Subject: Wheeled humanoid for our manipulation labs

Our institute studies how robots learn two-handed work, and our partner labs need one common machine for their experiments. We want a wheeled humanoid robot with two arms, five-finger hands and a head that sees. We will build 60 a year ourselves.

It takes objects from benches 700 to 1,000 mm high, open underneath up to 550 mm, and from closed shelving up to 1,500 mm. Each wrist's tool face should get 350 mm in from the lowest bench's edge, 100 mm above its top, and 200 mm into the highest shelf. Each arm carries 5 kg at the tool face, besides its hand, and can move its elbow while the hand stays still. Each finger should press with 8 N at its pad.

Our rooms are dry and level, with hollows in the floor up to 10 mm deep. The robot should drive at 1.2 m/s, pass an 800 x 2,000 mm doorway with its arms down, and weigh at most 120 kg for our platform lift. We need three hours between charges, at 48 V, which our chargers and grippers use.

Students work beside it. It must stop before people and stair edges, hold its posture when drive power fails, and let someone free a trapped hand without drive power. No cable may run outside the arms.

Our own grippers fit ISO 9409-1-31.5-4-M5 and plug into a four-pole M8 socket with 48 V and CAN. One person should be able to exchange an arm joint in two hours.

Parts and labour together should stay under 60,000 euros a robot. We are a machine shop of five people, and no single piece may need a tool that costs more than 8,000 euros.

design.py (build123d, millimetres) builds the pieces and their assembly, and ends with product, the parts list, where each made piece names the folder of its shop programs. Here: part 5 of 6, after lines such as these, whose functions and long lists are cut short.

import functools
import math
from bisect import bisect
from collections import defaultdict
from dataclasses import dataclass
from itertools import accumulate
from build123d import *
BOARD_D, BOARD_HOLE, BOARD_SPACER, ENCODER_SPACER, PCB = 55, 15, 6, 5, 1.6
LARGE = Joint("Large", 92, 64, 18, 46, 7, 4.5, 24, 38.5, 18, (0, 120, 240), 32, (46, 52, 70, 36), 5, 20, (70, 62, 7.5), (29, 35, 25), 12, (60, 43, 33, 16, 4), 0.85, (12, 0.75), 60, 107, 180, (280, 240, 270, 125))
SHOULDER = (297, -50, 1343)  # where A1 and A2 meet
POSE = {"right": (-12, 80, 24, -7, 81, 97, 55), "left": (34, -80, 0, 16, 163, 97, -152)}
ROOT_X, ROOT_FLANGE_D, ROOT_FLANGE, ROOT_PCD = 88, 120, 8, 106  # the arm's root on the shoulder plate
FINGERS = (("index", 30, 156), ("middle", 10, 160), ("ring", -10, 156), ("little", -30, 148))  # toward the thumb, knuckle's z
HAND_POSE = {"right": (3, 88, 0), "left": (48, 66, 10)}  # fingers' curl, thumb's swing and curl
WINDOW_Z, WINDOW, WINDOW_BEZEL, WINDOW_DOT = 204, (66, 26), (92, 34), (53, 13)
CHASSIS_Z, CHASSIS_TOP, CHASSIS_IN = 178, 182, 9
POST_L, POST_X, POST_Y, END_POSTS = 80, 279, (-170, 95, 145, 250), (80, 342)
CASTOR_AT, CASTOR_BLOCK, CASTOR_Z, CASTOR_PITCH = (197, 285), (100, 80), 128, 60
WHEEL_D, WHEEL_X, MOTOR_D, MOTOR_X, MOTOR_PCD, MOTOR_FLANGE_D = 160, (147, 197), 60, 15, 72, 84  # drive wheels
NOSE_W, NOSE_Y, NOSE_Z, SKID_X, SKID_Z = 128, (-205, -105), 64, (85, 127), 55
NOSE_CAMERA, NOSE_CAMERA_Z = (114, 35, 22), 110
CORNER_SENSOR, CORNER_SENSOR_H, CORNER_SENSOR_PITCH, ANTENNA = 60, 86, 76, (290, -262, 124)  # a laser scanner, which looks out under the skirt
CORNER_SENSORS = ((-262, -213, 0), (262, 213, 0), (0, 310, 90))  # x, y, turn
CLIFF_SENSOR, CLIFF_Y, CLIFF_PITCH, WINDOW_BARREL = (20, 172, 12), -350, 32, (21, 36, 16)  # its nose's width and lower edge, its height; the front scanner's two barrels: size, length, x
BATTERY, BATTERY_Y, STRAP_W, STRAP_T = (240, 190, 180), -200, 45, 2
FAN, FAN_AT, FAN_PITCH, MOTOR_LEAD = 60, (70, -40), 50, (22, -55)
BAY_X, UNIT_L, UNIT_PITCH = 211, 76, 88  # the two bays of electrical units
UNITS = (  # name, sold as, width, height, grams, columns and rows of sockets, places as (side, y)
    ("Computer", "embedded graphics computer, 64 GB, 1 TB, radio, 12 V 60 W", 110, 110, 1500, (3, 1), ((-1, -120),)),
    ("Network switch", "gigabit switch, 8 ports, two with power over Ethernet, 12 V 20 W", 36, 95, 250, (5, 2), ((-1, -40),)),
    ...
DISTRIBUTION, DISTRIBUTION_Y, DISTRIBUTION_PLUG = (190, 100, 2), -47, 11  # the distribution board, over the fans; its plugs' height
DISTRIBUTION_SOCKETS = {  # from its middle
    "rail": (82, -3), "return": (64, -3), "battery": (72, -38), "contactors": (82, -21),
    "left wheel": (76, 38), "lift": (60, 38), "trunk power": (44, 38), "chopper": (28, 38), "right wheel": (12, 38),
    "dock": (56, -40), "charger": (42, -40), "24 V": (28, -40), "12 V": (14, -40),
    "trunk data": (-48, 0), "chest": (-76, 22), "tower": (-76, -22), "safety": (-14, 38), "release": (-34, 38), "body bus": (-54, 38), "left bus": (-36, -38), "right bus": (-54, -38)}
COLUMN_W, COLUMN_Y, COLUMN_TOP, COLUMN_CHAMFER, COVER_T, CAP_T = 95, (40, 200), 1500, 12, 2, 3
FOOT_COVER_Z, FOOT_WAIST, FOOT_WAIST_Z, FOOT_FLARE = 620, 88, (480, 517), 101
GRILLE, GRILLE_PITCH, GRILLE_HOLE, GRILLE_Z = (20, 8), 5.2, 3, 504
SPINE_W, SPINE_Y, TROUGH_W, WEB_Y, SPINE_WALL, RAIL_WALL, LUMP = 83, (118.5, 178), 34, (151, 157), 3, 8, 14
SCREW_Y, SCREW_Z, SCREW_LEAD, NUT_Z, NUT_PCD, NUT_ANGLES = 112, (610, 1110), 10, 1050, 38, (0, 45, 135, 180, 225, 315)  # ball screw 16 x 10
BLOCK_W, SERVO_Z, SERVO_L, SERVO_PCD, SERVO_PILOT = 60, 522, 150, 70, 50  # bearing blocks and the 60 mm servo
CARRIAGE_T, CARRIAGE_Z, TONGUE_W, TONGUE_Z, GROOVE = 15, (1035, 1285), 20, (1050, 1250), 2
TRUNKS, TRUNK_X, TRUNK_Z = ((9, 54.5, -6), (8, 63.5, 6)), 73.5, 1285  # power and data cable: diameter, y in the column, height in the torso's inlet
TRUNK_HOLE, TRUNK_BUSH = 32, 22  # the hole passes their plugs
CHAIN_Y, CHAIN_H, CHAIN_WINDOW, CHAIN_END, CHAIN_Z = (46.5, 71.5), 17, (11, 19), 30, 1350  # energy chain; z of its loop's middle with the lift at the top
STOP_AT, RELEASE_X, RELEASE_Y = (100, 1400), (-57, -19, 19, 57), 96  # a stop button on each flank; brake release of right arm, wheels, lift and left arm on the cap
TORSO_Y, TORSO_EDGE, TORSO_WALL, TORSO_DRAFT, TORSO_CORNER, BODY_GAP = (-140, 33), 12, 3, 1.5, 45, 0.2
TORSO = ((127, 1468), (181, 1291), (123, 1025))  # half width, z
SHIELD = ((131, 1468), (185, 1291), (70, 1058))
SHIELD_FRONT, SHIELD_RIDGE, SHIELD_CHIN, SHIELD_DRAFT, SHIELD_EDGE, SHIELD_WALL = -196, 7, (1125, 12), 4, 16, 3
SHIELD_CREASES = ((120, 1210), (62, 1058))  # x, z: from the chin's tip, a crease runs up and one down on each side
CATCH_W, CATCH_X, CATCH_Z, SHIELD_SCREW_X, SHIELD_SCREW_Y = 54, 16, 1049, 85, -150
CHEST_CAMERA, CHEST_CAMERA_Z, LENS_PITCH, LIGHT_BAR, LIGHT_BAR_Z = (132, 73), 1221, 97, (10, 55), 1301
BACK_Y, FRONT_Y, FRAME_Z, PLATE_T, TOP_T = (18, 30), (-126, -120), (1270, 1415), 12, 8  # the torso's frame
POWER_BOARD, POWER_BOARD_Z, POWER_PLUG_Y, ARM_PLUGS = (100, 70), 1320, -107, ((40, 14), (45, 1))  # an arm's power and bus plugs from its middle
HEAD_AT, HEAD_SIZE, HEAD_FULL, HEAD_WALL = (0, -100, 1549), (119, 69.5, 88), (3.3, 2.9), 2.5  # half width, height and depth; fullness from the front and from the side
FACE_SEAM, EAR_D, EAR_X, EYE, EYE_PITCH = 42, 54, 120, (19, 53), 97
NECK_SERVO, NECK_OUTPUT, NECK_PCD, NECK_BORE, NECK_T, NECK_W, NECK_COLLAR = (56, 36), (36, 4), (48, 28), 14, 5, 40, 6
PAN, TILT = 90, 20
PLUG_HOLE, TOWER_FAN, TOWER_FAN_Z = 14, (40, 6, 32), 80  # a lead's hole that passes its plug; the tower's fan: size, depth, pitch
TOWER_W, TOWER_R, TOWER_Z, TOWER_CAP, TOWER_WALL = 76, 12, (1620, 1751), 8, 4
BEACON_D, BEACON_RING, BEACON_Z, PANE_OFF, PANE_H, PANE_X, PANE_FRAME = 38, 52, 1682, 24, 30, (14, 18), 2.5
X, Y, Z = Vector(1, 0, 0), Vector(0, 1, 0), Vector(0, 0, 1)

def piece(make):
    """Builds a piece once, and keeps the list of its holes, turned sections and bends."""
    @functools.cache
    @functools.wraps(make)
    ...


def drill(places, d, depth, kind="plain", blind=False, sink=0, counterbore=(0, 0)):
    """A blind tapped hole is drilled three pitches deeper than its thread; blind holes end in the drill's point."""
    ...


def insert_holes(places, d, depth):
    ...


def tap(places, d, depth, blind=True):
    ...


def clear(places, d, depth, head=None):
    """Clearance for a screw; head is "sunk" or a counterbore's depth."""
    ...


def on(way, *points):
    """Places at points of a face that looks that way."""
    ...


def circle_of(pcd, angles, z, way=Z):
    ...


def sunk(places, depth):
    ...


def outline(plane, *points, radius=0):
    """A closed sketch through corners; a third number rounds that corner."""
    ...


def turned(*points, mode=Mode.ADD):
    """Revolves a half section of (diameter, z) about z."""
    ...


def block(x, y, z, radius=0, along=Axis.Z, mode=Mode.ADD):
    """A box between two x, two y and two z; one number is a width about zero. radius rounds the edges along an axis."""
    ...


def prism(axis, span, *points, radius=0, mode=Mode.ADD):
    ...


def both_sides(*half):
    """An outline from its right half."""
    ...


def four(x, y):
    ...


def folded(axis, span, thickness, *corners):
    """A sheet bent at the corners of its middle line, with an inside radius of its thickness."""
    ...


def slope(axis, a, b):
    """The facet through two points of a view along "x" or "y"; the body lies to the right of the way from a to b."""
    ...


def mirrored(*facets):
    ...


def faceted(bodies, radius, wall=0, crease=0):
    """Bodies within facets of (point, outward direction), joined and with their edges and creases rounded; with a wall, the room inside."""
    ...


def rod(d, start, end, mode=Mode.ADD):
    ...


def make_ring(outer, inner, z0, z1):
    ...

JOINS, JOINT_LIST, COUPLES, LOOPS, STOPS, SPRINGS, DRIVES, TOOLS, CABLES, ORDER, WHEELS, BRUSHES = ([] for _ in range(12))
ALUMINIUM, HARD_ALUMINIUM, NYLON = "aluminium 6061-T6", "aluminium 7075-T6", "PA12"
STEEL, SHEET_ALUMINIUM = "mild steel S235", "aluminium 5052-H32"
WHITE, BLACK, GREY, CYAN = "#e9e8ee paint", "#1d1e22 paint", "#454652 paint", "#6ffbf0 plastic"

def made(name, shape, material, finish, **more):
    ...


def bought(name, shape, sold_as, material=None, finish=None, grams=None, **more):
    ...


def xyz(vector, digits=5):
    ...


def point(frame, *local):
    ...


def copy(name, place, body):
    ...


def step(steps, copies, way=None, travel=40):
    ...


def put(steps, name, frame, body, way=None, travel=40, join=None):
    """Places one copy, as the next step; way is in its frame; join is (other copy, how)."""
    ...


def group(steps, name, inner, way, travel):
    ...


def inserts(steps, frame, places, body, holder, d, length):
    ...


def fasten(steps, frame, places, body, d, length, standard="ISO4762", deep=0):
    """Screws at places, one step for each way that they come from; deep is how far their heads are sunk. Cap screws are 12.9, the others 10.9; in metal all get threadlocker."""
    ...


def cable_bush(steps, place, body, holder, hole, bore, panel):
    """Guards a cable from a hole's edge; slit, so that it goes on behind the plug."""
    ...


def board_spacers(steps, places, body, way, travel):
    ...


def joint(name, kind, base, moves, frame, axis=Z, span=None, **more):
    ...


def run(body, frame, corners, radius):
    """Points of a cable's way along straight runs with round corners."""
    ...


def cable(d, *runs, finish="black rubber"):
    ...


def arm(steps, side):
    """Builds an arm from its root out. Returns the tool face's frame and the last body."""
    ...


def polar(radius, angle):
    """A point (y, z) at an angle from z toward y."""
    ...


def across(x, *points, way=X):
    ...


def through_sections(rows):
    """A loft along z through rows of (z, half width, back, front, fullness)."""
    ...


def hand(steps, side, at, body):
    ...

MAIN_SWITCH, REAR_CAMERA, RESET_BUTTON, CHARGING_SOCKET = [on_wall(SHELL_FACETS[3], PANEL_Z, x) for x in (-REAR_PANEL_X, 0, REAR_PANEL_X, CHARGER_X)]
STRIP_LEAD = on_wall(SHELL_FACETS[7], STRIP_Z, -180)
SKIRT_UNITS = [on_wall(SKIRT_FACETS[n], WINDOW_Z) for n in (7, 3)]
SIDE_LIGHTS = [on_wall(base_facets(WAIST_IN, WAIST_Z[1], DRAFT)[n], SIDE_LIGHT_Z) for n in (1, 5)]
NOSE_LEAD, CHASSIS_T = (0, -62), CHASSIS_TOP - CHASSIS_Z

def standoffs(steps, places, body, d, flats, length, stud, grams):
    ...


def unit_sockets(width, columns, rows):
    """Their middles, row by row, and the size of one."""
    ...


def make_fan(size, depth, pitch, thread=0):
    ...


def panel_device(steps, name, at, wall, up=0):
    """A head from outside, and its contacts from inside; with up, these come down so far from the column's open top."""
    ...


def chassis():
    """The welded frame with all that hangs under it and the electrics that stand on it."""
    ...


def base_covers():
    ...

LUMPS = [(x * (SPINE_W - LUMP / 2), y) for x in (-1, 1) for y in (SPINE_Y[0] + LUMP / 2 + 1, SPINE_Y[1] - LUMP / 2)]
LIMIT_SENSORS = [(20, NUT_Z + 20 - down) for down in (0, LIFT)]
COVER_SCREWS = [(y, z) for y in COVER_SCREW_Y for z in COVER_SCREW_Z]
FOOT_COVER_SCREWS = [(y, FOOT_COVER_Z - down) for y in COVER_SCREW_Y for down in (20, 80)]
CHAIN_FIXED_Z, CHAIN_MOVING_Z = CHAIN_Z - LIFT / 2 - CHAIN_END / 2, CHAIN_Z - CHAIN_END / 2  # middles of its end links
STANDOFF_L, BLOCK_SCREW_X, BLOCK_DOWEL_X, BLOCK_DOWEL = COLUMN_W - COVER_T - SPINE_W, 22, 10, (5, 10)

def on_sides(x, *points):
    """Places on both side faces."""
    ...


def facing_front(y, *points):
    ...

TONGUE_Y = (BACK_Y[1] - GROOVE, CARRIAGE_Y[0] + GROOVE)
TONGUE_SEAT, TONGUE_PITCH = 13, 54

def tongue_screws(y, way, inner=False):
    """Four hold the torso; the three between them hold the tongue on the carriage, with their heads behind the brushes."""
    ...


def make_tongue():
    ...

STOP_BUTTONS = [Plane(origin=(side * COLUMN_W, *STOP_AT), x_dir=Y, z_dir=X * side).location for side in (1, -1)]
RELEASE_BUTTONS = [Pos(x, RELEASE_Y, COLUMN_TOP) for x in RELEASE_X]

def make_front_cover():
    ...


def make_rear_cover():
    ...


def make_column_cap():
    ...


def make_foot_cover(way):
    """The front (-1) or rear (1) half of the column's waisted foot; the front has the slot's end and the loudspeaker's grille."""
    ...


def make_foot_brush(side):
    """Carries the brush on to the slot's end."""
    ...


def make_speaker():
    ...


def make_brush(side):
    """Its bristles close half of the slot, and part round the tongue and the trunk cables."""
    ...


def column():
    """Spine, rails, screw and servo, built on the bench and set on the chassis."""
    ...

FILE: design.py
def column_covers():
    standoffs(ORDER, on_sides(SPINE_W, *COVER_SCREWS), "base", 4, 7, STANDOFF_L, 7, 4)
    bench = []
    cover = put(bench, made("Front cover", make_front_cover(), SHEET_ALUMINIUM, GREY), Pos(), "base")
    for name, shape in (("Left brush", make_brush(1)), ("Right brush", make_brush(-1))):
        BRUSHES.append(put(bench, bought(name, shape, "brush strip, self-adhesive, 24 wide", "rubber", "black rubber", 40, flexible=True), Pos(), "base", Y, 20, (cover, "glue")))
    group(ORDER, "front cover", bench, -Y, 130)
    put(ORDER, made("Rear cover", make_rear_cover(), SHEET_ALUMINIUM, GREY), Pos(), "base", Y, 70)
    fasten(ORDER, Pos(), on_sides(COLUMN_W, *COVER_SCREWS), "base", 4, 8, "ISO7380")
    bench = []
    cover = put(bench, made("Front foot cover", make_foot_cover(-1), NYLON, GREY), Pos(), "base")
    for name, side in (("Left foot brush", 1), ("Right foot brush", -1)):
        put(bench, bought(name, make_foot_brush(side), "brush strip, self-adhesive, 24 wide, cut to 46", "rubber", "black rubber", 3, flexible=True), Pos(), "base", Y, 10, (cover, "glue"))
    put(bench, bought("Loudspeaker", make_speaker(), "oval loudspeaker 116 x 52, 4 ohm, 5 W", "steel", "black", 110), Plane(origin=(0, COLUMN_Y[0] + 3, GRILLE_Z), x_dir=X, z_dir=Y).location, "base", Z, 20, (cover, "glue"))
    group(ORDER, "foot cover", bench, -Y, 130)
    put(ORDER, made("Rear foot cover", make_foot_cover(1), NYLON, GREY), Pos(), "base", Y, 70)
    fasten(ORDER, Pos(), on_sides(COLUMN_W - 3, *FOOT_COVER_SCREWS), "base", 4, 16, "ISO7380")
    for at in STOP_BUTTONS:
        panel_device(ORDER, "Stop button", at, COVER_T, COLUMN_TOP - STOP_AT[1] + 25)
    bench = []
    put(bench, made("Column cap", make_column_cap(), SHEET_ALUMINIUM, GREY), Pos(), "base")
    for at in RELEASE_BUTTONS:
        panel_device(bench, "Release button", at, CAP_T)
    group(ORDER, "column cap", bench, Z, 55)
    fasten(ORDER, Pos(), on(Z, *[(x, y, COLUMN_TOP) for x, y in LUMPS]), "base", 5, 12, "ISO7380")


# ---------------------------------------------------------------- torso

SHOULDER_X, SEAM_Y, TORSO_TOP = (ROOT_X - PLATE_T, ROOT_X), SHOULDER[1], TORSO[0][1]
TOP_Z = FRAME_Z[1] + TOP_T
SIDE_SCREWS = [(sum(BACK_Y) / 2, z) for z in range(FRAME_Z[0] + 15, FRAME_Z[1], 40)]
FRONT_SCREWS = [(x * sum(SHOULDER_X) / 2, z) for x in (-1, 1) for z in (FRAME_Z[0] + 15, FRAME_Z[1] - 15)]
TOP_SCREWS = [(x * sum(SHOULDER_X) / 2, y) for x in (-1, 1) for y in (-100, 0)]
BODY_SCREWS = [(x, z) for z in (FRAME_Z[0] + 35, FRAME_Z[1] - 35) for x in (-70, 70)]
REAR_SCREWS = both_sides((58, FRAME_Z[1] - 30), (28, TONGUE_Z[0]))
CAMERA_SCREWS = [(x, CHEST_CAMERA_Z + z) for x, z in four(50, 22)]
POWER_BOARD_SCREWS = [(x, POWER_BOARD_Z + z) for x, z in four(POWER_BOARD[0] / 2 - 4, POWER_BOARD[1] / 2 - 4)]
NECK_ANGLES, NECK_AT, LIGHT_LEAD = (45, 135, 225, 315), Pos(0, HEAD_AT[1], TOP_Z), (0, FRAME_Z[0] + 3)


def root_screws(x, way):
    return across(x, *[(SHOULDER[1] + y, SHOULDER[2] + z) for y, z in [polar(ROOT_PCD / 2, 30 + 60 * i) for i in range(6)]], way=way)


@piece
def make_back_plate():
    floor, front, back = TONGUE_Z[0] - 10, *BACK_Y
    with BuildPart() as plate:
        prism("y", BACK_Y, *both_sides((40, floor), (40, FRAME_Z[0] - 110, 30), (SHOULDER_X[0], FRAME_Z[0] - 10, 20), (SHOULDER_X[0], FRAME_Z[1])))
        block(100, BACK_Y, (TRUNK_Z + 30, FRAME_Z[1] - 22), 12, Axis.Y, Mode.SUBTRACT)
        block(TONGUE_W + 0.05, (back - GROOVE, back), (floor, FRAME_Z[1]), mode=Mode.SUBTRACT)
        drill(on(Y, (0, back, TRUNK_Z)), TRUNK_HOLE, back - front)
        clear(tongue_screws(back - GROOVE, Y), 8, back - GROOVE - front)
        tap(on_sides(SHOULDER_X[0], *SIDE_SCREWS), 6, 15)
        tap(on(Y, *[(x, back, z) for x, z in REAR_SCREWS]), 4, back - front, blind=False)
    return plate.part


@piece
def make_shoulder_plate():
    """About its middle plane, so that it serves both sides."""
    half = PLATE_T / 2
    with BuildPart() as plate:
        block(PLATE_T, (FRONT_Y[1], BACK_Y[1]), FRAME_Z, 2, Axis.X)
        drill(across(half, SHOULDER[1:]), LARGE.bore + 2.04, PLATE_T, "reamed")
        clear(root_screws(half, X) + across(half, *SIDE_SCREWS), 6, PLATE_T)
        tap(facing_front(FRONT_Y[1], *[(0, z) for _, z in FRONT_SCREWS[:2]]), 5, 11)
        tap(on(Z, *[(0, y, FRAME_Z[1]) for _, y in TOP_SCREWS[:2]]), 5, 11)
    return plate.part


@piece
def make_front_plate():
    front, thick = FRONT_Y[0], FRONT_Y[1] - FRONT_Y[0]
    with BuildPart() as plate:
        prism("y", FRONT_Y, *both_sides((62, CHEST_CAMERA_Z - 34), (62, FRAME_Z[0] - 26), (ROOT_X, FRAME_Z[0]), (ROOT_X, FRAME_Z[1])), radius=4)
        block(100, FRONT_Y, (POWER_BOARD_Z + 45, FRAME_Z[1] - 14), 8, Axis.Y, Mode.SUBTRACT)
        drill(facing_front(front, (0, CHEST_CAMERA_Z)), 30, thick)
        drill(facing_front(front, LIGHT_LEAD), PLUG_HOLE, thick)
        clear(facing_front(front, *FRONT_SCREWS), 5, thick, "sunk")
        clear(facing_front(front, *CAMERA_SCREWS), 4, thick)
        tap(facing_front(front, *BODY_SCREWS), 4, thick, blind=False)
        tap(facing_front(front, *POWER_BOARD_SCREWS), 2.5, thick, blind=False)
    return plate.part

@piece
def make_top_plate():
    through = (FRAME_Z[1], TOP_Z)
    with BuildPart() as plate:
        block(2 * ROOT_X, (FRONT_Y[0] + 0.5, BACK_Y[1] - 0.5), through, 6)
        block(120, (-60, -18), through, 10, mode=Mode.SUBTRACT)
        drill([NECK_AT], NECK_BORE + 6, TOP_T)
        clear(on(Z, *[(x, y, TOP_Z) for x, y in TOP_SCREWS]), 5, TOP_T)
        clear([NECK_AT * p for p in circle_of(NECK_PCD[0], NECK_ANGLES, -TOP_T, -Z)], 3, TOP_T, "sunk")
    return plate.part


@piece
def make_power_board():
    with BuildPart() as board:
        block(*POWER_BOARD, (0, PCB), 3)
        drill(on(Z, *[(x, z - POWER_BOARD_Z, PCB) for x, z in POWER_BOARD_SCREWS]), 2.7, PCB)
    return board.part


@functools.cache
def shield_body(wall=0, behind=30):
    """Six drafted flanks, two front faces that meet in a ridge, two cheeks and a chin."""
    draft, ridge, rim = math.radians(SHIELD_DRAFT), math.radians(SHIELD_RIDGE), both_sides(*SHIELD)
    flanks = [(at + Y * TORSO_Y[0], out * math.cos(draft) - Y * math.sin(draft)) for at, out in (slope("y", a, b) for a, b in zip(rim, rim[1:] + rim[:1]))]
    front = mirrored((Vector(0, SHIELD_FRONT, 0), Vector(math.sin(ridge), -math.cos(ridge), 0)))
    chin = slope("x", (SHIELD_FRONT + SHIELD_CHIN[1], SHIELD[2][1]), (SHIELD_FRONT, SHIELD_CHIN[0]))
    tip, ((x0, z0), (x1, z1)) = Vector(0, SHIELD_FRONT, SHIELD_CHIN[0]), SHIELD_CREASES
    cheeks = mirrored((tip, (Vector(x1, SHIELD_FRONT + SHIELD_CHIN[1], z1) - tip).cross(Vector(x0, SHIELD_FRONT + x0 * math.tan(ridge), z0) - tip).normalized()))
    return faceted([[*flanks, *front, *cheeks, chin, ((0, TORSO_Y[0] + behind, 0), Y)]], SHIELD_EDGE, wall)


def shield_screw(x, z, way):
    return Plane(origin=(x, SHIELD_SCREW_Y, z - way * (TORSO_Y[0] - SHIELD_SCREW_Y) * math.tan(math.radians(SHIELD_DRAFT))), x_dir=X, z_dir=(0, -math.sin(math.radians(SHIELD_DRAFT)), way * math.cos(math.radians(SHIELD_DRAFT)))).location


SHIELD_SCREWS = [shield_screw(x, SHIELD[0][1], 1) for x in (-SHIELD_SCREW_X, SHIELD_SCREW_X)]
CATCH_SCREWS = [shield_screw(x, SHIELD[2][1], -1) for x in (-CATCH_X, CATCH_X)]
CATCH_T = SHIELD[2][1] - CATCH_Z


@piece
def make_chest_shield():
    with BuildPart() as shield:
        add(shield_body())
        add(shield_body(SHIELD_WALL), mode=Mode.SUBTRACT)
        block(500, (TORSO_Y[0] - 2 * BODY_GAP, 0), (0, 2000), mode=Mode.SUBTRACT)
        for (width, height), z, gap, radius in ((CHEST_CAMERA, CHEST_CAMERA_Z, 1.5, 9), (LIGHT_BAR, LIGHT_BAR_Z, 0.2, 2)):
            block(width + 2 * gap, (-220, -160), (z - height / 2 - gap, z + height / 2 + gap), radius, Axis.Y, Mode.SUBTRACT)
        clear(SHIELD_SCREWS + CATCH_SCREWS, 3, SHIELD_WALL + 1)
    return shield.part


@piece
def make_shield_catch():
    with BuildPart() as catch:
        block(CATCH_W, (-9.5, 14), (0, CATCH_T), 1.5, Axis.X)
        clear(on(Z, (-CATCH_X, 0, CATCH_T), (CATCH_X, 0, CATCH_T)), 3, CATCH_T, 3.5)
    return catch.part


@piece
def make_light_bar():
    """Its lens stands in the shield's slot; its flange is bonded behind the ridge."""
    (width, height), z = LIGHT_BAR, LIGHT_BAR_Z
    with BuildPart() as bar:
        block(width + 14, (SHIELD_FRONT, SHIELD_FRONT + 14), (z - height / 2 - 5, z + height / 2 + 5))
        add(shield_body(SHIELD_WALL + 0.08), mode=Mode.INTERSECT)
        block(width, (SHIELD_FRONT, SHIELD_FRONT + 8), (z - height / 2, z + height / 2), 1.9, Axis.Y)
    return bar.part


@piece
def make_chest_camera():
    (width, height), depth = CHEST_CAMERA, FRONT_Y[0] - SHIELD_FRONT + 3
    with BuildPart() as camera:
        block(width, height, (0, depth), 7.5)
        fillet(camera.edges().group_by(Axis.Z)[-1], 2)
        block(width - 9, height - 9, (depth - 0.6, depth), 4, mode=Mode.SUBTRACT)
        for x in (-LENS_PITCH / 2, LENS_PITCH / 2):
            drill(on(Z, (x, 0, depth - 0.6)), 13, 1.5, "flat", blind=True)
        tap(on(-Z, *[(x, z - CHEST_CAMERA_Z, 0) for x, z in CAMERA_SCREWS]), 4, 8)
    return camera.part


def torso_body(way, wall=0, beyond=30):
    """The black body's front (-1) or rear (1) half. They meet on the shoulders' axis, and are drafted away from it."""
    draft, rim, back = math.radians(TORSO_DRAFT), both_sides(*TORSO), TORSO_Y[1]
    flanks = [(at + Y * SEAM_Y, out * math.cos(draft) + Y * way * math.sin(draft)) for at, out in (slope("y", a, b) for a, b in zip(rim, rim[1:] + rim[:1]))]
    corners = mirrored(slope("z", (TORSO[1][0] - TORSO_CORNER, back), (TORSO[1][0], back - TORSO_CORNER))) if way > 0 else []
    return faceted([[*flanks, *corners, ((0, TORSO_Y[way > 0], 0), Y * way), ((0, SEAM_Y - way * beyond, 0), Y * -way)]], TORSO_EDGE, wall)


BODY_WINDOWS = {-1: (CHEST_CAMERA[0] / 2 + 3, CHEST_CAMERA_Z - 42, LIGHT_LEAD[1] + 12), 1: (TRUNK_HOLE / 2 + 2, TONGUE_Z[0] - 8, TRUNK_Z + TRUNK_HOLE / 2 + 4)}  # half width, foot and top
ARM_HOLE, WINDOW_R, LUG = LARGE.barrel + 5, 9, (16, 17, 28, 21)  # lug: width, depth, and its foot and its screw from the shield's rim
NECK_SLOT = (NECK_OUTPUT[0] + 4, (HEAD_AT[1] - NECK_OUTPUT[0] / 2 - 2, SEAM_Y + 24))  # the front half comes off with the head on
LUGS = [Pos(x, TORSO_Y[0], z) * Rot(0, turn, 0) for xs, z, turn in (((-SHIELD_SCREW_X, SHIELD_SCREW_X), SHIELD[0][1], 0), ((-CATCH_X, CATCH_X), SHIELD[2][1], 180)) for x in xs]


def lug_screws(y):
    return [at * p for at in LUGS for p in on(Y, (0, y, -LUG[3]))]


@piece
def make_body_shell(way):
    half, foot, top = BODY_WINDOWS[way]
    with BuildPart() as shell:
        add(torso_body(way))
        add(torso_body(way, TORSO_WALL), mode=Mode.SUBTRACT)
        block(500, (SEAM_Y + way * BODY_GAP, SEAM_Y - way * 100), (0, 2000), mode=Mode.SUBTRACT)
        block(2 * half, (TORSO_Y[way > 0] - 10, TORSO_Y[way > 0] + 10), (foot, top), WINDOW_R, Axis.Y, Mode.SUBTRACT)
        rod(ARM_HOLE, (-200, *SHOULDER[1:]), (200, *SHOULDER[1:]), Mode.SUBTRACT)
        if way > 0:
            clear(on(Y, *[(x, TORSO_Y[1], z) for x, z in REAR_SCREWS]), 4, TORSO_WALL)
        else:
            clear(facing_front(TORSO_Y[0], *BODY_SCREWS), 4, TORSO_WALL)
            clear([p * Rot(180, 0, 0) for p in lug_screws(0)], 3, TORSO_WALL)
            block(NECK_SLOT[0], NECK_SLOT[1], (TORSO_TOP - 10, TORSO_TOP + 1), NECK_SLOT[0] / 2 - 0.1, mode=Mode.SUBTRACT)
    return shell.part


@piece
def make_shield_lug():
    """From the shield's rim on the body's front face; its top lies against the shield's drafted wall."""
    (width, depth, height, screw), draft = LUG, math.radians(SHIELD_DRAFT)
    top = -SHIELD_WALL / math.cos(draft) - 0.12  # a formed wall is a little thicker near its rim
    with BuildPart() as lug:
        prism("x", (-width / 2, width / 2), (0, top), (-depth, top - depth * math.tan(draft)), (-depth, -height), (0, -height), radius=1)
        tap(on(Y, (0, 0, -screw)), 3, 8)
        tap(sunk([LUGS[0].inverse() * SHIELD_SCREWS[0]], SHIELD_WALL), 3, 9)
    return lug.part


# ---------------------------------------------------------------- neck, and head: about the head's middle, looking toward -y

NECK_TOP = NECK_SERVO[1] + NECK_OUTPUT[1]
NECK_RISE, ROOF_Z = HEAD_AT[2] - TOP_Z - NECK_TOP - NECK_COLLAR, HEAD_SIZE[1] - 7
TOWER_SCREWS, FACE_SCREW_X = four(12, 12), 88


@piece
def make_neck_servo():
    with BuildPart() as case:
        turned((NECK_BORE + 4.1, 0), (NECK_SERVO[0], 0), (NECK_SERVO[0], NECK_SERVO[1] - 2), (NECK_SERVO[0] - 4, NECK_SERVO[1]), (NECK_BORE + 4.1, NECK_SERVO[1]))
        tap(circle_of(NECK_PCD[0], NECK_ANGLES, 0, -Z), 3, 7)
    return case.part


@piece
def make_neck_servo_output():
    with BuildPart() as output:
        turned((NECK_BORE, 2), (NECK_BORE + 4, 2), (NECK_BORE + 4, NECK_SERVO[1] + 0.1), (NECK_OUTPUT[0], NECK_SERVO[1] + 0.1), (NECK_OUTPUT[0], NECK_TOP), (NECK_BORE, NECK_TOP))
        tap(circle_of(NECK_PCD[1], NECK_ANGLES, NECK_TOP), 3, NECK_OUTPUT[1] - 0.1, blind=False)
    return output.part


@piece
def make_neck_collar():
    """Carries the neck through the body's roof."""
    with BuildPart() as collar:
        turned((NECK_BORE, 0), (NECK_OUTPUT[0], 0), (NECK_OUTPUT[0], NECK_COLLAR), (NECK_BORE, NECK_COLLAR))
        clear(circle_of(NECK_PCD[1], NECK_ANGLES, NECK_COLLAR), 3, NECK_COLLAR)
    return collar.part


TILT_AT = Plane(origin=(-NECK_TOP / 2 - 3, 0, 0), x_dir=Y, z_dir=X).location  # the tilt servo's back


@piece
def make_neck_bracket():
    x, z = TILT_AT.position.X - NECK_T / 2, NECK_T / 2 - NECK_RISE
    with BuildPart() as bracket:
        folded("y", (-NECK_W / 2 - 5, NECK_W / 2 + 5), NECK_T, (NECK_W / 2, z), (x, z), (x, 24))
        drill(on(Z, (0, 0, NECK_T - NECK_RISE)) + [TILT_AT], NECK_BORE, NECK_T)
        clear(circle_of(NECK_PCD[1], NECK_ANGLES, NECK_T - NECK_RISE) + [TILT_AT * p for p in circle_of(NECK_PCD[0], NECK_ANGLES, 0)], 3, NECK_T)
    return bracket.part


@piece
def make_head_bracket():
    x, z = TILT_AT.position.X + NECK_TOP + NECK_T / 2, ROOF_Z - NECK_T / 2
    with BuildPart() as bracket:
        folded("y", (-NECK_W / 2, NECK_W / 2), NECK_T, (x, -20), (x, z), (-28, z))
        drill([TILT_AT * Pos(0, 0, NECK_TOP + NECK_T)], NECK_BORE, NECK_T)
        drill(on(Z, (-4, 0, ROOF_Z)), PLUG_HOLE, NECK_T)
        clear([TILT_AT * p for p in circle_of(NECK_PCD[1], NECK_ANGLES, NECK_TOP + NECK_T)], 3, NECK_T)
        tap(tower_screws(ROOF_Z), 4, NECK_T, blind=False)
    return bracket.part


def tower_screws(z):
    return on(Z, *[(x - 7, y, z) for x, y in TOWER_SCREWS])


@functools.cache
def head_body(wall=0):
    """A rounded cushion, lofted from the back of the head to the face."""
    (width, height, depth), (full, side), rows = [size - wall for size in HEAD_SIZE], HEAD_FULL, []
    for turn in range(-80, 81, 8):
        u, v = math.cos(math.radians(turn)), math.sin(math.radians(turn))
        size = (abs(u) ** side + abs(v) ** side) ** (-1 / side)
        rows.append((depth * v * size, width * u * size, -height * u * size, height * u * size, full))
    return Rot(90, 0, 0) * through_sections(rows)


def face_side(gap):
    """All that lies before the seam between the face and the white shell."""
    return Solid.extrude(outline(Plane.XY.offset(-100), *both_sides((150, -120), (150, -14 + gap), (112, -14 + gap), (70, gap - FACE_SEAM))).face(), Z * 200)


def face_screws(y):
    return on(Y, (-FACE_SCREW_X, y, 0), (FACE_SCREW_X, y, 0))


def face_bosses(y0, y1):
    return [Solid.make_cylinder(6, y1 - y0, Plane(origin=(x, y0, 0), z_dir=Y)) & head_body(1) for x in (-FACE_SCREW_X, FACE_SCREW_X)]


EYE_Y, BOSS_Y, EAR_Y = -77, -24, 16


@piece
def make_face():
    with BuildPart() as face:
        add(head_body())
        add(head_body(HEAD_WALL), mode=Mode.SUBTRACT)
        for x in (-EYE_PITCH / 2, EYE_PITCH / 2):
            add(Solid.make_box(EYE[0] + 8, 30, EYE[1] + 8, Plane((x - EYE[0] / 2 - 4, EYE_Y + 6 - 30, -EYE[1] / 2 - 4))) & head_body(1))
            block((x - EYE[0] / 2 - 0.15, x + EYE[0] / 2 + 0.15), (-100, EYE_Y + 6), EYE[1] + 0.3, mode=Mode.SUBTRACT)
        add(face_side(-0.15), mode=Mode.INTERSECT)
        block(NECK_OPENING[0], NECK_OPENING[1], (-100, -40), 8, mode=Mode.SUBTRACT)
        add(face_bosses(-100, BOSS_Y))
        insert_holes(face_screws(BOSS_Y), 4, 10)
    return face.part


NECK_OPENING = (66, (-56, 56))


@piece
def make_head_shell():
    with BuildPart() as shell:
        add(head_body())
        add(head_body(HEAD_WALL), mode=Mode.SUBTRACT)
        add(Solid.make_box(TOWER_W + 3, TOWER_W + 3, 7, Plane((-TOWER_W / 2 - 1.5, -TOWER_W / 2 - 1.5, ROOF_Z))) & head_body(1))
        block(TOWER_W + 2, TOWER_W + 2, (HEAD_SIZE[1] - 4, TOWER_Z[0] - HEAD_AT[2]), TOWER_R + 1)
        for side in (-1, 1):
            add(Solid.make_cylinder(EAR_D / 2 + 2, 20, Plane(origin=(side * (EAR_X - 12), EAR_Y, 0), z_dir=X * side)) & head_body(1))
            rod(EAR_D + 0.4, (side * (EAR_X - 9), EAR_Y, 0), (side * 130, EAR_Y, 0), Mode.SUBTRACT)
        add(face_side(0.15), mode=Mode.SUBTRACT)
        block(NECK_OPENING[0], NECK_OPENING[1], (-100, -40), 8, mode=Mode.SUBTRACT)
        add(face_bosses(BOSS_Y, 100))
        clear(face_screws(80), 4, 80 - BOSS_Y, 74 - BOSS_Y)
        clear(tower_screws(TOWER_Z[0] - HEAD_AT[2]), 4, TOWER_Z[0] - HEAD_AT[2] - ROOF_Z)
        drill(on(Z, (-4, 0, TOWER_Z[0] - HEAD_AT[2])), PLUG_HOLE, TOWER_Z[0] - HEAD_AT[2] - ROOF_Z)
    return shell.part


@piece
def make_ear_cap():
    with BuildPart() as cap:
        turned((0, 0), (EAR_D, 0), (EAR_D, 7), (EAR_D - 4, 9), (0, 9))
    return cap.part


@piece
def make_eye():
    """Flush with the face; the other eye is the same piece upside down."""
    x = EYE_PITCH / 2
    with BuildPart() as eye:
        block((x - EYE[0] / 2, x + EYE[0] / 2), (-100, EYE_Y + 6), EYE[1])
        add(head_body(), mode=Mode.INTERSECT)
        block((x - EYE[0] / 2 - 3, x + EYE[0] / 2 + 3), (EYE_Y + 6, EYE_Y + 9), EYE[1] + 6)
    return eye.part


TOWER_H, BEACON_AT = TOWER_Z[1] - TOWER_CAP - TOWER_Z[0], BEACON_Z - TOWER_Z[0]
PANES = [Pos(0, 0, BEACON_AT) * Rot(0, 180 * low, 0) * Rot(0, 0, -90 * left) for low in (0, 1) for left in (0, 1)]
CAP_SCREWS = [(0, TOWER_W / 2 - 6.5), (TOWER_W / 2 - 6.5, 0), (6.5 - TOWER_W / 2, 0)]


TOWER_VENTS = [*range(10, 35, 5), *range(TOWER_FAN_Z - 15, TOWER_FAN_Z + 20, 5)]  # in its back: inlet, and the fan's outlet


def tower_fan_screws():
    return on(Y, *[(x, TOWER_W / 2, TOWER_FAN_Z + z) for x, z in four(TOWER_FAN[2] / 2, TOWER_FAN[2] / 2)])


def pane_region(inset):
    """The upper window at the front corner, as seen along the tower's diagonal; z from the beacon."""
    low, high = [(TOWER_W / 2 - x) / math.sqrt(2) - inset for x in PANE_X[::-1]]
    return Solid.extrude(outline(Plane(origin=(0, 0, 0), x_dir=(1, 1, 0), z_dir=(1, -1, 0)), *both_sides((low, PANE_OFF + inset), (high, PANE_OFF + PANE_H - inset)), radius=5 - inset).face(), Vector(60, -60, 0))


def tower_skin():
    """The outer 2 mm of the tower, about the beacon."""
    with BuildPart() as skin:
        block(TOWER_W, TOWER_W, (0, 70), TOWER_R)
        block(TOWER_W - 4, TOWER_W - 4, (0, 70), TOWER_R - 2, mode=Mode.SUBTRACT)
    return skin.part


@piece
def make_tower():
    inner, front = TOWER_W - 2 * TOWER_WALL, -TOWER_W / 2
    with BuildPart() as tower:
        block(TOWER_W, TOWER_W, (0, TOWER_H), TOWER_R)
        block(inner, inner, (4, TOWER_H), TOWER_R - TOWER_WALL, mode=Mode.SUBTRACT)
        for x, y in CAP_SCREWS:
            rod(9, (x, y, TOWER_H - 16), (x, y, TOWER_H))
        add([at * region for at in PANES for region in (pane_region(-0.15) & tower_skin(), pane_region(PANE_FRAME + 2))], mode=Mode.SUBTRACT)
        drill(facing_front(front, (0, BEACON_AT)), BEACON_D + 0.4, TOWER_WALL, counterbore=(BEACON_RING + 0.4, 2))
        drill(facing_front(front, (0, BEACON_AT + 46)), 5, TOWER_WALL)
        block(14, (front, front + TOWER_WALL), (BEACON_AT - 50, BEACON_AT - 45), 2, Axis.Y, Mode.SUBTRACT)
        clear(tower_screws(4), 4, 4)
        drill(on(Z, (-4, 0, 4)), PLUG_HOLE, 4)
        for z in TOWER_VENTS:
            block(TOWER_FAN[2] - 8 if z > 40 else TOWER_FAN[0], (inner / 2, TOWER_W / 2), (z - 1.5, z + 1.5), 1.4, Axis.Y, Mode.SUBTRACT)
        clear(tower_fan_screws(), 3, TOWER_WALL)
        insert_holes(on(Z, *[(x, y, TOWER_H) for x, y in CAP_SCREWS]), 3, 8)
    return tower.part


@piece
def make_pane_frame():
    with BuildPart() as frame:
        add(pane_region(0) & tower_skin())
        add(pane_region(PANE_FRAME - 0.1), mode=Mode.SUBTRACT)
    return frame.part


@piece
def make_pane():
    with BuildPart() as pane:
        add(pane_region(PANE_FRAME) & tower_skin())
    return pane.part


@piece
def make_beacon():
    with BuildPart() as lamp:
        turned((0, -8), (BEACON_D, -8), (BEACON_D, 1), (BEACON_D - 6, 2.5), (0, 3))
    return lamp.part


@piece
def make_tower_cap():
    with BuildPart() as cap:
        block(TOWER_W, TOWER_W, (0, TOWER_CAP), TOWER_R)
        fillet(cap.edges().group_by(Axis.Z)[-1], 4)
        clear(on(Z, *[(x, y, TOWER_CAP) for x, y in CAP_SCREWS + TOWER_SENSOR_SCREWS]), 3, TOWER_CAP, 4)
    return cap.part


TOWER_SENSOR_SCREWS = [(-12, 0), (12, 0)]


@piece
def make_tower_sensor():
    with BuildPart() as sensor:
        block(48, 48, (-108, 0), 8)
        tap(on(Z, *[(x, y, 0) for x, y in TOWER_SENSOR_SCREWS]), 3, 8)
    return sensor.part


def neck_servo(steps, name, at, fixed, moves, span, way):
    sold_as = "hollow-shaft servo actuator 56 mm, brushless motor, 50 to 1 planetary gearbox, brake, encoder and driver, 24 V, 4 N m"
    parts = [copy(bought("Neck servo case", make_neck_servo(), sold_as, "aluminium", "black", 210), at, fixed), copy(bought("Neck servo output", make_neck_servo_output(), sold_as, "steel", "steel", 50), at, moves)]
    step(steps, parts, way, 12)
    joint(name, "hinge", fixed, moves, at * Pos(0, 0, NECK_SERVO[1] / 2), Z, (-span, span))
    DRIVES.append({"joint": name, "by": parts, "rated": 4, "peak": 9, "speed": 180, "brake": True})


POWER_BOARD_AT = Plane(origin=(0, FRONT_Y[1] + BOARD_SPACER, POWER_BOARD_Z), x_dir=-X, z_dir=Y).location


def torso_frame():
    put(ORDER, made("Tongue", make_tongue(), ALUMINIUM, "black anodised aluminium"), Pos(), "torso", -Y, 50)
    fasten(ORDER, Pos(), tongue_screws(TONGUE_Y[1] - TONGUE_SEAT, -Y, True), "torso", 8, 25, deep=TONGUE_Y[1] - TONGUE_Y[0])
    bench = []
    back = put(bench, made("Back plate", make_back_plate(), ALUMINIUM, "black anodised aluminium"), Pos(), "torso")
    cable_bush(bench, facing_front(BACK_Y[0], (0, TRUNK_Z))[0], "torso", back, TRUNK_HOLE, TRUNK_BUSH, PLATE_T - GROOVE)
    for sign in (-1, 1):
        put(bench, made("Shoulder plate", make_shoulder_plate(), ALUMINIUM, "black anodised aluminium"), Pos(sign * sum(SHOULDER_X) / 2, 0, 0), "torso", X * sign, 20)
    fasten(bench, Pos(), on_sides(ROOT_X, *SIDE_SCREWS), "torso", 6, 25)
    put(bench, made("Rear body", make_body_shell(1), "ABS", BLACK), Pos(), "torso", Y, 100)
    fasten(bench, Pos(), on(Y, *[(x, TORSO_Y[1], z) for x, z in REAR_SCREWS]), "torso", 4, 12, "ISO7380")
    group(ORDER, "torso frame", bench, -Y, 30)
    fasten(ORDER, Pos(), tongue_screws(BACK_Y[0], -Y), "torso", 8, 22)


def torso_front():
    bench, camera_at = [], Plane(origin=(0, FRONT_Y[0], CHEST_CAMERA_Z), x_dir=X, z_dir=-Y).location
    front = put(bench, made("Front plate", make_front_plate(), ALUMINIUM, "aluminium"), Pos(), "torso")
    cable_bush(bench, facing_front(FRONT_Y[0], LIGHT_LEAD)[0], "torso", front, PLUG_HOLE, 3, FRONT_Y[1] - FRONT_Y[0])
    camera = put(bench, bought("Chest camera", make_chest_camera(), "stereo depth camera, 12 V 8 W, Ethernet", "aluminium", "#33343f paint", 550), camera_at, "torso", Z, 20)
    fasten(bench, Pos(), on(Y, *[(x, FRONT_Y[1], z) for x, z in CAMERA_SCREWS]), "torso", 4, 12)
    for x in (-LENS_PITCH / 2, LENS_PITCH / 2):
        put(bench, bought("Camera lens", make_ring(12.9, 0, 0, 1.4), "coated cover glass 13 mm", "glass", "#1f5c9e glass", 0.5), camera_at * Pos(x, 0, FRONT_Y[0] - SHIELD_FRONT + 0.9), "torso", Z, 10, (camera, "glue"))
    posts = on(Y, *[(x, FRONT_Y[1], z) for x, z in POWER_BOARD_SCREWS])
    board_spacers(bench, posts, "torso", Y, 10)
    put(bench, made("Power board", make_power_board(), "FR4", "green"), POWER_BOARD_AT, "torso", Z, 10)
    fasten(bench, Pos(), sunk(posts, -BOARD_SPACER - PCB), "torso", 2.5, 12)
    group(ORDER, "chest", bench, -Y, 30)
    fasten(ORDER, Pos(), facing_front(FRONT_Y[0], *FRONT_SCREWS), "torso", 5, 16, "ISO10642")
    bench = []
    top = put(bench, made("Top plate", make_top_plate(), ALUMINIUM, "aluminium"), Pos(), "torso")
    cable_bush(bench, NECK_AT * on(-Z, (0, 0, -TOP_T))[0], "torso", top, NECK_BORE + 6, NECK_BORE, TOP_T - 1)
    neck_servo(bench, "neck pan", NECK_AT, "torso", "neck", PAN, Z)
    fasten(bench, NECK_AT, circle_of(NECK_PCD[0], NECK_ANGLES, -TOP_T, -Z), "torso", 3, 12, "ISO10642")
    group(ORDER, "top plate", bench, Z, 20)
    fasten(ORDER, Pos(), on(Z, *[(x, y, TOP_Z) for x, y in TOP_SCREWS]), "torso", 5, 16)


def torso_covers():
    bench = []
    standoffs(ORDER, facing_front(FRONT_Y[0], *BODY_SCREWS), "torso", 4, 7, FRONT_Y[0] - TORSO_Y[0] - TORSO_WALL, 6, 3)
    put(bench, made("Front body", make_body_shell(-1), "ABS", BLACK), Pos(), "torso")
    step(bench, [copy(made("Shield lug", make_shield_lug(), ALUMINIUM, "aluminium"), at, "torso") for at in LUGS], -Y, 10)
    fasten(bench, Pos(), lug_screws(TORSO_WALL), "torso", 3, 10, "ISO7380")
    group(ORDER, "front body", bench, -Y, 160)
    fasten(ORDER, Pos(), facing_front(TORSO_Y[0], *BODY_SCREWS), "torso", 4, 8, "ISO7380")
    bench = []
    shield = put(bench, made("Chest shield", make_chest_shield(), "ABS", WHITE), Pos(), "torso")
    put(bench, bought("Light bar", make_light_bar(), "LED light bar 10 x 55 with opal lens, 12 V 1 W", "polycarbonate", CYAN, 10), Pos(), "torso", Y, 20, (shield, "glue"))
    group(ORDER, "shield", bench, -Y, 62)
    fasten(ORDER, Pos(), SHIELD_SCREWS, "torso", 3, 10, "ISO7380")
    put(ORDER, made("Shield catch", make_shield_catch(), NYLON, WHITE), shield_screw(0, SHIELD[2][1], -1), "torso", Z, 10)
    fasten(ORDER, Pos(), sunk(CATCH_SCREWS, 3.5 - CATCH_T), "torso", 3, 16)


def head():
    at, bench, cap = Pos(*HEAD_AT), [], []
    put(ORDER, made("Neck collar", make_neck_collar(), ALUMINIUM, "black anodised aluminium"), NECK_AT * Pos(0, 0, NECK_TOP), "neck", Z, 10)
    bracket = put(ORDER, made("Neck bracket", make_neck_bracket(), STEEL, BLACK), at, "neck", Z, 20)
    fasten(ORDER, at, circle_of(NECK_PCD[1], NECK_ANGLES, NECK_T - NECK_RISE), "neck", 3, 14)
    cable_bush(ORDER, at * Pos(0, 0, NECK_T - NECK_RISE), "neck", bracket, NECK_BORE, 10.5, NECK_T)
    neck_servo(ORDER, "neck tilt", at * TILT_AT, "neck", "head", TILT, X)
    fasten(ORDER, at * TILT_AT, circle_of(NECK_PCD[0], NECK_ANGLES, -NECK_T, -Z), "neck", 3, 10)
    bracket = put(ORDER, made("Head bracket", make_head_bracket(), STEEL, "zinc steel"), at, "head", X, 70)
    cable_bush(ORDER, at * on(-Z, (-4, 0, ROOF_Z - NECK_T))[0], "head", bracket, PLUG_HOLE, 5.2, NECK_T)
    fasten(ORDER, at * TILT_AT, circle_of(NECK_PCD[1], NECK_ANGLES, NECK_TOP + NECK_T), "head", 3, 8)
    shell = put(bench, made("Head shell", make_head_shell(), NYLON, WHITE), at, "head")
    for side in (-1, 1):
        put(bench, made("Ear cap", make_ear_cap(), NYLON, BLACK), at * on(X * side, (side * (EAR_X - 9), EAR_Y, 0))[0], "head", Z, 15, (shell, "glue"))
    ORDER.extend([{"group": "head shell", "steps": bench}, {"put": ["@head shell"], "path": [[0, 50, 0], [0, 0, 140]]}])

    bench, tower_at = [], Pos(0, HEAD_AT[1], TOWER_Z[0])
    tower = put(bench, made("Tower", make_tower(), NYLON, "#2b2c36 paint"), tower_at, "head")
    inserts(bench, tower_at, on(Z, *[(x, y, TOWER_H) for x, y in CAP_SCREWS]), "head", tower, 3, 4)
    for name, shape, material, finish in (("Pane frame", make_pane_frame(), "resin", WHITE), ("Pane", make_pane(), "resin", "#3b5488 plastic")):
        for place in PANES:
            put(bench, made(name, shape, material, finish), tower_at * place, "head", Vector(1, -1, 0).normalized(), 15, (tower, "glue"))
    beacon_at = tower_at * facing_front(-TOWER_W / 2, (0, BEACON_AT))[0]
    ring = put(bench, made("Beacon ring", make_ring(BEACON_RING, BEACON_D + 0.2, -2, 0.5), NYLON, "#4a3a34 paint"), beacon_at, "head", Z, 10, (tower, "glue"))
    put(bench, bought("Beacon", make_beacon(), "signal lamp 38 mm, orange, 12 V 2 W", "polycarbonate", "#e4560c plastic", 15), beacon_at, "head", Z, 15, (ring, "glue"))
    fan = copy(bought("Tower fan", make_fan(*TOWER_FAN, 3), "brushless fan 40 mm, 6 deep, 12 V 0.5 W, with M3 inserts", "pbt, glass-filled", "black plastic", 10), tower_at * facing_front(TOWER_W / 2 - TOWER_WALL, (0, TOWER_FAN_Z))[0], "head")
    bench.append({"put": [fan], "path": [[0, -12, 0], [0, 0, TOWER_H - TOWER_FAN_Z + 25]]})
    fasten(bench, tower_at, tower_fan_screws(), "head", 3, 10, "ISO7380")
    group(ORDER, "tower", bench, Z, 20)
    fasten(ORDER, tower_at, tower_screws(4), "head", 4, 18)
    cap_at = tower_at * Pos(0, 0, TOWER_H)
    put(cap, made("Tower cap", make_tower_cap(), NYLON, BLACK), cap_at, "head")
    put(cap, bought("Tower sensor", make_tower_sensor(), "wide-angle depth camera, four heads that look through the panes, with microphone, 12 V 10 W, Ethernet", "aluminium", "black", 260), cap_at, "head", -Z, 10)
    fasten(cap, cap_at, on(Z, *[(x, y, TOWER_CAP - 4) for x, y in TOWER_SENSOR_SCREWS]), "head", 3, 10)
    group(ORDER, "tower cap", cap, Z, 120)
    fasten(ORDER, cap_at, on(Z, *[(x, y, TOWER_CAP - 4) for x, y in CAP_SCREWS]), "head", 3, 10)

    bench = []
    face = put(bench, made("Face", make_face(), NYLON, BLACK), at, "head")
    inserts(bench, at, face_screws(BOSS_Y), "head", face, 4, 6)
    for turn in (0, 180):
        put(bench, bought("Eye", make_eye(), "LED light panel 19 x 53 with opal lens, 24 V 1 W", "polycarbonate", CYAN, 14), at * Rot(0, turn, 0), "head", Y, 25, (face, "glue"))
    group(ORDER, "face", bench, -Y, 90)
    fasten(ORDER, at, face_screws(BOSS_Y + 6), "head", 4, 14)


# ---------------------------------------------------------------- wiring, and the whole robot


def socket(name, port, number=0):
    """A socket on top of an electrical unit; each takes one lead."""
    _, _, width, height, _, sockets, places = next(unit for unit in UNITS if unit[0] == name)
    (side, y), (u, v) = places[number], unit_sockets(width, *sockets)[0][port]
    return [(side * BAY_X + u, y + v, CHASSIS_TOP + height + 4)]


def outlet(name):
    """A plug or terminal of the distribution board."""
    x, y = DISTRIBUTION_SOCKETS[name]
    return [(x, DISTRIBUTION_Y + y, CHASSIS_TOP + POST_L + DISTRIBUTION[2] + DISTRIBUTION_PLUG)]


def from_under(start, height, end):
    """Up from a point, and out from under the distribution board or the skirt's rim."""
    return [start, (*start[:2], height), (*end, height)]


def behind(at, depth, aside=0, stub=26):
    return [point(at, 0, aside, -depth), point(at, 0, aside, -depth - stub)]


def jumper(d, start, end, height, *via, finish="black rubber", before=()):
    """A lead from one terminal up or down to its height in the harness, along by some corners, and to the other terminal."""
    rise, fall = [[(*way[-1][:2], height)] * (abs(way[-1][2] - height) > 2 * d) for way in (start, end)]
    cable(d, before, run("base", Pos(), [*start, *rise, *[(*p, height) for p in via], *fall, *end[::-1]], 3 * d), finish=finish)


def down_the_column(side, start, y):
    """From a button's contacts down between carriage and cover, and through the foot's waist."""
    x = side * (COLUMN_W - 6)
    return [start, (*start[:2], STOP_AT[1] - 45), (x, y, STOP_AT[1] - 70), (x, y, FOOT_COVER_Z + 10), (side * 70, y, FOOT_COVER_Z - 40)]

def base_wiring():
    power, signal, network, stop, motor = [{"finish": f"{colour} rubber"} for colour in ("red", "grey", "blue", "yellow", "orange")]
    control, safety, switch, drive, contactor, supply = [functools.partial(socket, name) for name in ("Base controller", "Safety relay", "Network switch", "Servo drive", "Contactor", "Converter 24 V")]
    plus, minus = [[(BATTERY[0] / 2 - x, BATTERY_Y, CHASSIS_TOP + BATTERY[2] - 16)] for x in (24, 40)]
    (lead_x, lead_y), slack, axle = MOTOR_LEAD, MOTOR_LEAD[1] - 6, WHEEL_D / 2
    on_arms = [run(f"{name} swing arm", Pos(side * lead_x, 0, 0), [(0, 1 - MOTOR_D / 2, axle), (0, slack, axle), (0, slack, axle + 24)], 21) for side, name in ((-1, "right"), (1, "left"))]
    wheels = [from_under((side * lead_x, lead_y, CHASSIS_Z - 2), 238, (side * 120, lead_y)) for side in (-1, 1)]
    fans = [from_under((side * FAN_AT[0], FAN_AT[1], CHASSIS_TOP + 15), 215, (side * 110, -20)) for side in (-1, 1)]
    scanners = [[(x - 18 * math.copysign(bool(x), x), y, CASTOR_Z + CORNER_SENSOR_H)] for x, y, _ in CORNER_SENSORS]
    cliffs = [from_under((side * CASTOR_AT[0], way * CLIFF_Y, CHASSIS_TOP + CLIFF_SENSOR[2]), 215, (side * CASTOR_AT[0], way * -310)) for way in (1, -1) for side in (-1, 1)]
    stops = [down_the_column(side, (side * 60, STOP_AT[0], STOP_AT[1] - 19), STOP_AT[0]) for side in (-1, 1)]
    limits = [[(x, WEB_Y[0] - 4, z - 16), (x, WEB_Y[0] - 4, z - 27), (side * (TROUGH_W - 2), WEB_Y[0] - 4, z - 40)] for side, (x, z) in zip((1, -1), LIMIT_SENSORS)]
    nose = [(0, NOSE_Y[0], NOSE_CAMERA_Z), *from_under((*NOSE_LEAD, NOSE_CAMERA_Z), 250, (-106, -74))]
    release = down_the_column(1, (RELEASE_X[2], RELEASE_Y, COLUMN_TOP - 47), STOP_AT[0] + 8)
    for a, b in zip(RELEASE_X, RELEASE_X[1:]):
        cable(3, run("base", Pos(0, RELEASE_Y, COLUMN_TOP - 47), [(a + 8, 0, 0), (a + 8, 0, -13), (b - 8, 0, -13), (b - 8, 0, 0)], 9), **stop)
    jumper(7, plus, socket("Fuse holder", 0), 372, **power)
    jumper(7, socket("Fuse holder", 1), behind(MAIN_SWITCH, 47, 8), 324, **power)
    jumper(7, outlet("battery"), behind(MAIN_SWITCH, 47, -8), 324, (90, 145), **power)
    jumper(7, contactor(0), outlet("rail"), 307, **power)
    jumper(7, minus, outlet("return"), 370)
    jumper(7, contactor(1), outlet("contactors"), 323, **power)
    jumper(6, [point(SKIRT_UNITS[1], 0, 0, 0), (0, 352, WINDOW_Z), (0, 352, 241), (35, 290, 241)], contactor(6), 296, (95, 225), (215, -45), **power)  # to the charging relay
    jumper(6, contactor(4), outlet("dock"), 316, (115, -100), **power)
    jumper(6, behind(CHARGING_SOCKET, 47), outlet("charger"), 325, (-110, 150), **power)
    jumper(6, outlet("right wheel"), drive(4, 0), 318, **power)
    jumper(6, outlet("left wheel"), drive(0, 1), 315, **power)
    jumper(6, outlet("lift"), drive(0, 2), 315, **power)
    jumper(6, outlet("chopper"), socket("Brake chopper", 0), 318, **power)
    jumper(4, outlet("12 V"), socket("Converter 12 V", 2), 298, **power)
    jumper(4, outlet("24 V"), supply(0), 299, (80, -45), **power)
    jumper(4, socket("Converter 12 V", 0), socket("Computer", 0), 320, (-255, 75), **power)
    jumper(4, socket("Converter 12 V", 1), switch(5), 319, **power)
    jumper(3, supply(4), socket("Arm controller", 3, 0), 302, **power)
    jumper(3, supply(3), socket("Arm controller", 3, 1), 296, **power)
    jumper(3, supply(5), control(3), 340, (75, 70), **power)
    jumper(3, supply(7), safety(5), 310, **power)
    jumper(2, fans[0], supply(1), 288, (130, -25), **power)
    jumper(2, fans[1], supply(2), 291, **power)
    jumper(7, wheels[0], drive(3, 0), 318, before=on_arms[0], **motor)
    jumper(7, wheels[1], drive(1, 1), 322, before=on_arms[1], **motor)
    jumper(7, [(0, SCREW_Y - 6, SERVO_Z - SERVO_L)], drive(1, 2), 333, **motor)
    jumper(4, switch(0), socket("Computer", 1), 319, **network)
    jumper(4, switch(6), socket("Arm controller", 0, 0), 304, **network)
    jumper(4, switch(8), socket("Arm controller", 1, 1), 335, **network)
    jumper(4, switch(7), control(0), 314, **network)
    jumper(4, switch(9), outlet("chest"), 304, **network)
    jumper(4, switch(4), outlet("tower"), 306, **network)
    jumper(4, behind(REAR_CAMERA, 0), switch(1), 348, **network)
    jumper(4, nose, switch(3), 306, **network)
    jumper(3, socket("Arm controller", 2, 0), outlet("right bus"), 309, **signal)
    jumper(3, socket("Arm controller", 0, 1), outlet("left bus"), 331, **signal)
    jumper(3, control(2), outlet("body bus"), 307, **signal)  # the CAN of neck and lights
    jumper(3, control(6), contactor(2), 352, **signal)  # the charging relay's coil
    jumper(3, control(1), drive(0, 0), 308, **signal)  # the drives' CAN
    jumper(3, drive(1, 0), drive(2, 1), 340, **signal)
    jumper(3, drive(3, 1), drive(3, 2), 306, **signal)
    jumper(3, behind(STRIP_LEAD, 0), control(5), 354, **signal)
    jumper(2.5, behind(SIDE_LIGHTS[0], 0, 0, 39), control(9), 340, (50, 35), (-205, 145), **signal)
    jumper(2.5, behind(SIDE_LIGHTS[1], 0, 0, 39), control(4), 315, **signal)
    jumper(2.5, [(0, COLUMN_Y[0] + 25, GRILLE_Z), (0, COLUMN_Y[0] + 35, GRILLE_Z)], control(7), 304, **signal)
    jumper(3, limits[0], control(10), 312, (-65, 100), **signal)
    jumper(3, limits[1], control(11), 308, (-10, 140), (-45, 90), **signal)
    jumper(3, [(*ANTENNA[:2], CHASSIS_TOP + 8), (*ANTENNA[:2], 210), (240, -250, 230)], socket("Computer", 2), 370)
    jumper(3, stops[0], safety(6), 351, (50, 100), **stop)
    jumper(3, stops[1], safety(0), 306, **stop)
    jumper(3, behind(RESET_BUTTON, 47), safety(13), 313, **stop)
    jumper(4, release, outlet("release"), 298, **stop)
    jumper(3, scanners[0], safety(7), 366, **stop)
    jumper(3, scanners[1], safety(17), 306, **stop)
    jumper(3, scanners[2], safety(14), 306, **stop)
    jumper(3, [point(SKIRT_UNITS[0], WINDOW_BARREL[2], 0, -WINDOW_BARREL[1]), (WINDOW_BARREL[2], -314, WINDOW_Z)], safety(8), 376, **stop)
    jumper(3, cliffs[0], safety(9), 380, **stop)
    jumper(3, cliffs[1], safety(11), 318, **stop)
    jumper(3, cliffs[2], socket("Safety inputs", 0), 360, **stop)
    jumper(3, cliffs[3], socket("Safety inputs", 1), 330, **stop)
    jumper(3, safety(10), contactor(3), 314, **stop)
    jumper(3, safety(1), outlet("safety"), 307, **stop)  # the brakes' feed, and the release of wheels and lift
    jumper(3, safety(4), drive(4, 2), 306, **stop)  # at the drives: safe torque off, safe speed, brake release and their logic's 24 V
    jumper(3, safety(3), drive(4, 1), 310, **stop)
    jumper(3, safety(15), drive(2, 0), 344, (185, 130), **stop)
    jumper(3, safety(2), socket("Arm controller", 2, 1), 306, **stop)
    jumper(3, safety(16), socket("Arm controller", 1, 0), 311, (160, 85), (50, 85), **stop)
    jumper(3, safety(12), control(8), 306, (5, 215), **stop)


def upper_wiring():
    """The trunk is two chain-rated cables, clamped up the column and led through the energy chain."""
    x, plug, head_at = TRUNK_X, POWER_PLUG_Y, Pos(*HEAD_AT)
    for n, (d, y, rise) in enumerate(TRUNKS):
        start, z = outlet(("trunk power", "trunk data")[n])[0], TRUNK_Z + rise
        loop = [["base", xyz((x * math.cos(a), y, CHAIN_Z + x * math.sin(a))), xyz((-math.sin(a), 0, math.cos(a)))] for a in (math.pi * i / 6 for i in range(7))]
        cable(d, run("base", Pos(), [start, (*start[:2], 322 - 12 * n), *[(0, y + 10, 310)] * n, (x, y, 322 - 12 * n), (x, y, CHAIN_FIXED_Z)], 3 * d), loop,
              run("torso", Pos(), [(-x, y, CHAIN_MOVING_Z), (-x, y, z), (0, y, z), (0, 0, z), (0, -60, POWER_BOARD_Z - 15 + rise), (0, plug, POWER_BOARD_Z - 15 + rise)], 3 * d), finish=("black rubber", "blue rubber")[n])
    high, low = POWER_BOARD_Z + POWER_BOARD[1] / 2, POWER_BOARD_Z - POWER_BOARD[1] / 2
    cable(4, run("torso", Pos(), [(0, FRONT_Y[0], CHEST_CAMERA_Z), (0, plug + 16, CHEST_CAMERA_Z), (-25, plug + 16, low + 8), (-25, plug, low + 8)], 12), finish="blue rubber")
    cable(2, run("torso", Pos(), [(0, SHIELD_FRONT + 14, LIGHT_BAR_Z), (0, SHIELD_FRONT + 26, LIGHT_BAR_Z), (0, TORSO_Y[0] - 5, LIGHT_LEAD[1]), (0, plug + 8, LIGHT_LEAD[1]), (25, plug + 8, low + 8), (25, plug, low + 8)], 6))
    cable(3, run("torso", Pos(), [(20, plug, high - 8), (20, -50, high - 8), (0, -50, TOP_Z + 14), (0, HEAD_AT[1] + NECK_SERVO[0] / 2, TOP_Z + 14)], 9))
    for d, x, in_neck, in_head in ((5, 2, [(2, -38, -44), (2, -44, -5)], [(0, -38, 28), (-4, 0, 46), (-4, 0, TOWER_Z[1] - TOWER_CAP - 108 - HEAD_AT[2])]), (3, -3, [(-3, 0, -NECK_SERVO[0] / 2)], [])):
        in_neck = [(x, 0, 2 - NECK_RISE), *[(x, 0, -58)] * bool(in_head), *in_neck]
        cable(d, run("torso", Pos(), [(3 * x, plug, high - 8), (3 * x, plug + 25, high - 8), (x, HEAD_AT[1], FRAME_Z[1] - 15), (x, HEAD_AT[1], TOP_Z)], 3 * d), run("neck", head_at, in_neck, 3 * d), run("head", head_at, in_head, 3 * d) if in_head else [])
    x, back = EYE_PITCH / 2, EYE_Y + 9
    cable(2, run("head", head_at, [(TILT_AT.position.X + NECK_TOP, -NECK_BORE / 2 + 1.5, 0), (x, -NECK_BORE / 2 + 1.5, 0), (x, back, 0)], 6))
    cable(2, run("head", head_at, [(x, back, 20), (x, back + 10, 20), (-x, back + 10, 20), (-x, back, 20)], 6))
    cable(2, run("head", Pos(0, HEAD_AT[1], BEACON_Z), [(0, -24, 0), (0, 8 - TOWER_W / 2, 0)], 0))
    cable(2, run("head", Pos(0, HEAD_AT[1], TOWER_Z[0] + TOWER_FAN_Z), [(0, 24, 0), (0, TOWER_W / 2 - TOWER_WALL - TOWER_FAN[1], 0)], 0))


def assemble():
    chassis()
    column()
    base_covers()
    column_covers()
    torso_frame()
    for side in ("left", "right"):
        hand(ORDER, side, *arm(ORDER, side))
    torso_front()
    torso_covers()
    head()
    base_wiring()
    upper_wiring()


def arm_move(side, *angles):
    return {f"{side} A{n + 1}": angle - now for n, (angle, now) in enumerate(zip(angles, POSE[side]))}


def grip(curl, thumb):
    return {f"{side} {name}": angle - now for side, pose in HAND_POSE.items() for name, angle, now in [*[(f[0], curl, pose[0]) for f in FINGERS], ("thumb", thumb, pose[2])]}


def reach(down, roll):
    """Both hands before the chest, palm to palm."""
    return {**arm_move("left", down, -76, roll, -42, 175, -28, -175), **arm_move("right", -down, 76, -roll, 42, 175, 28, 5)}
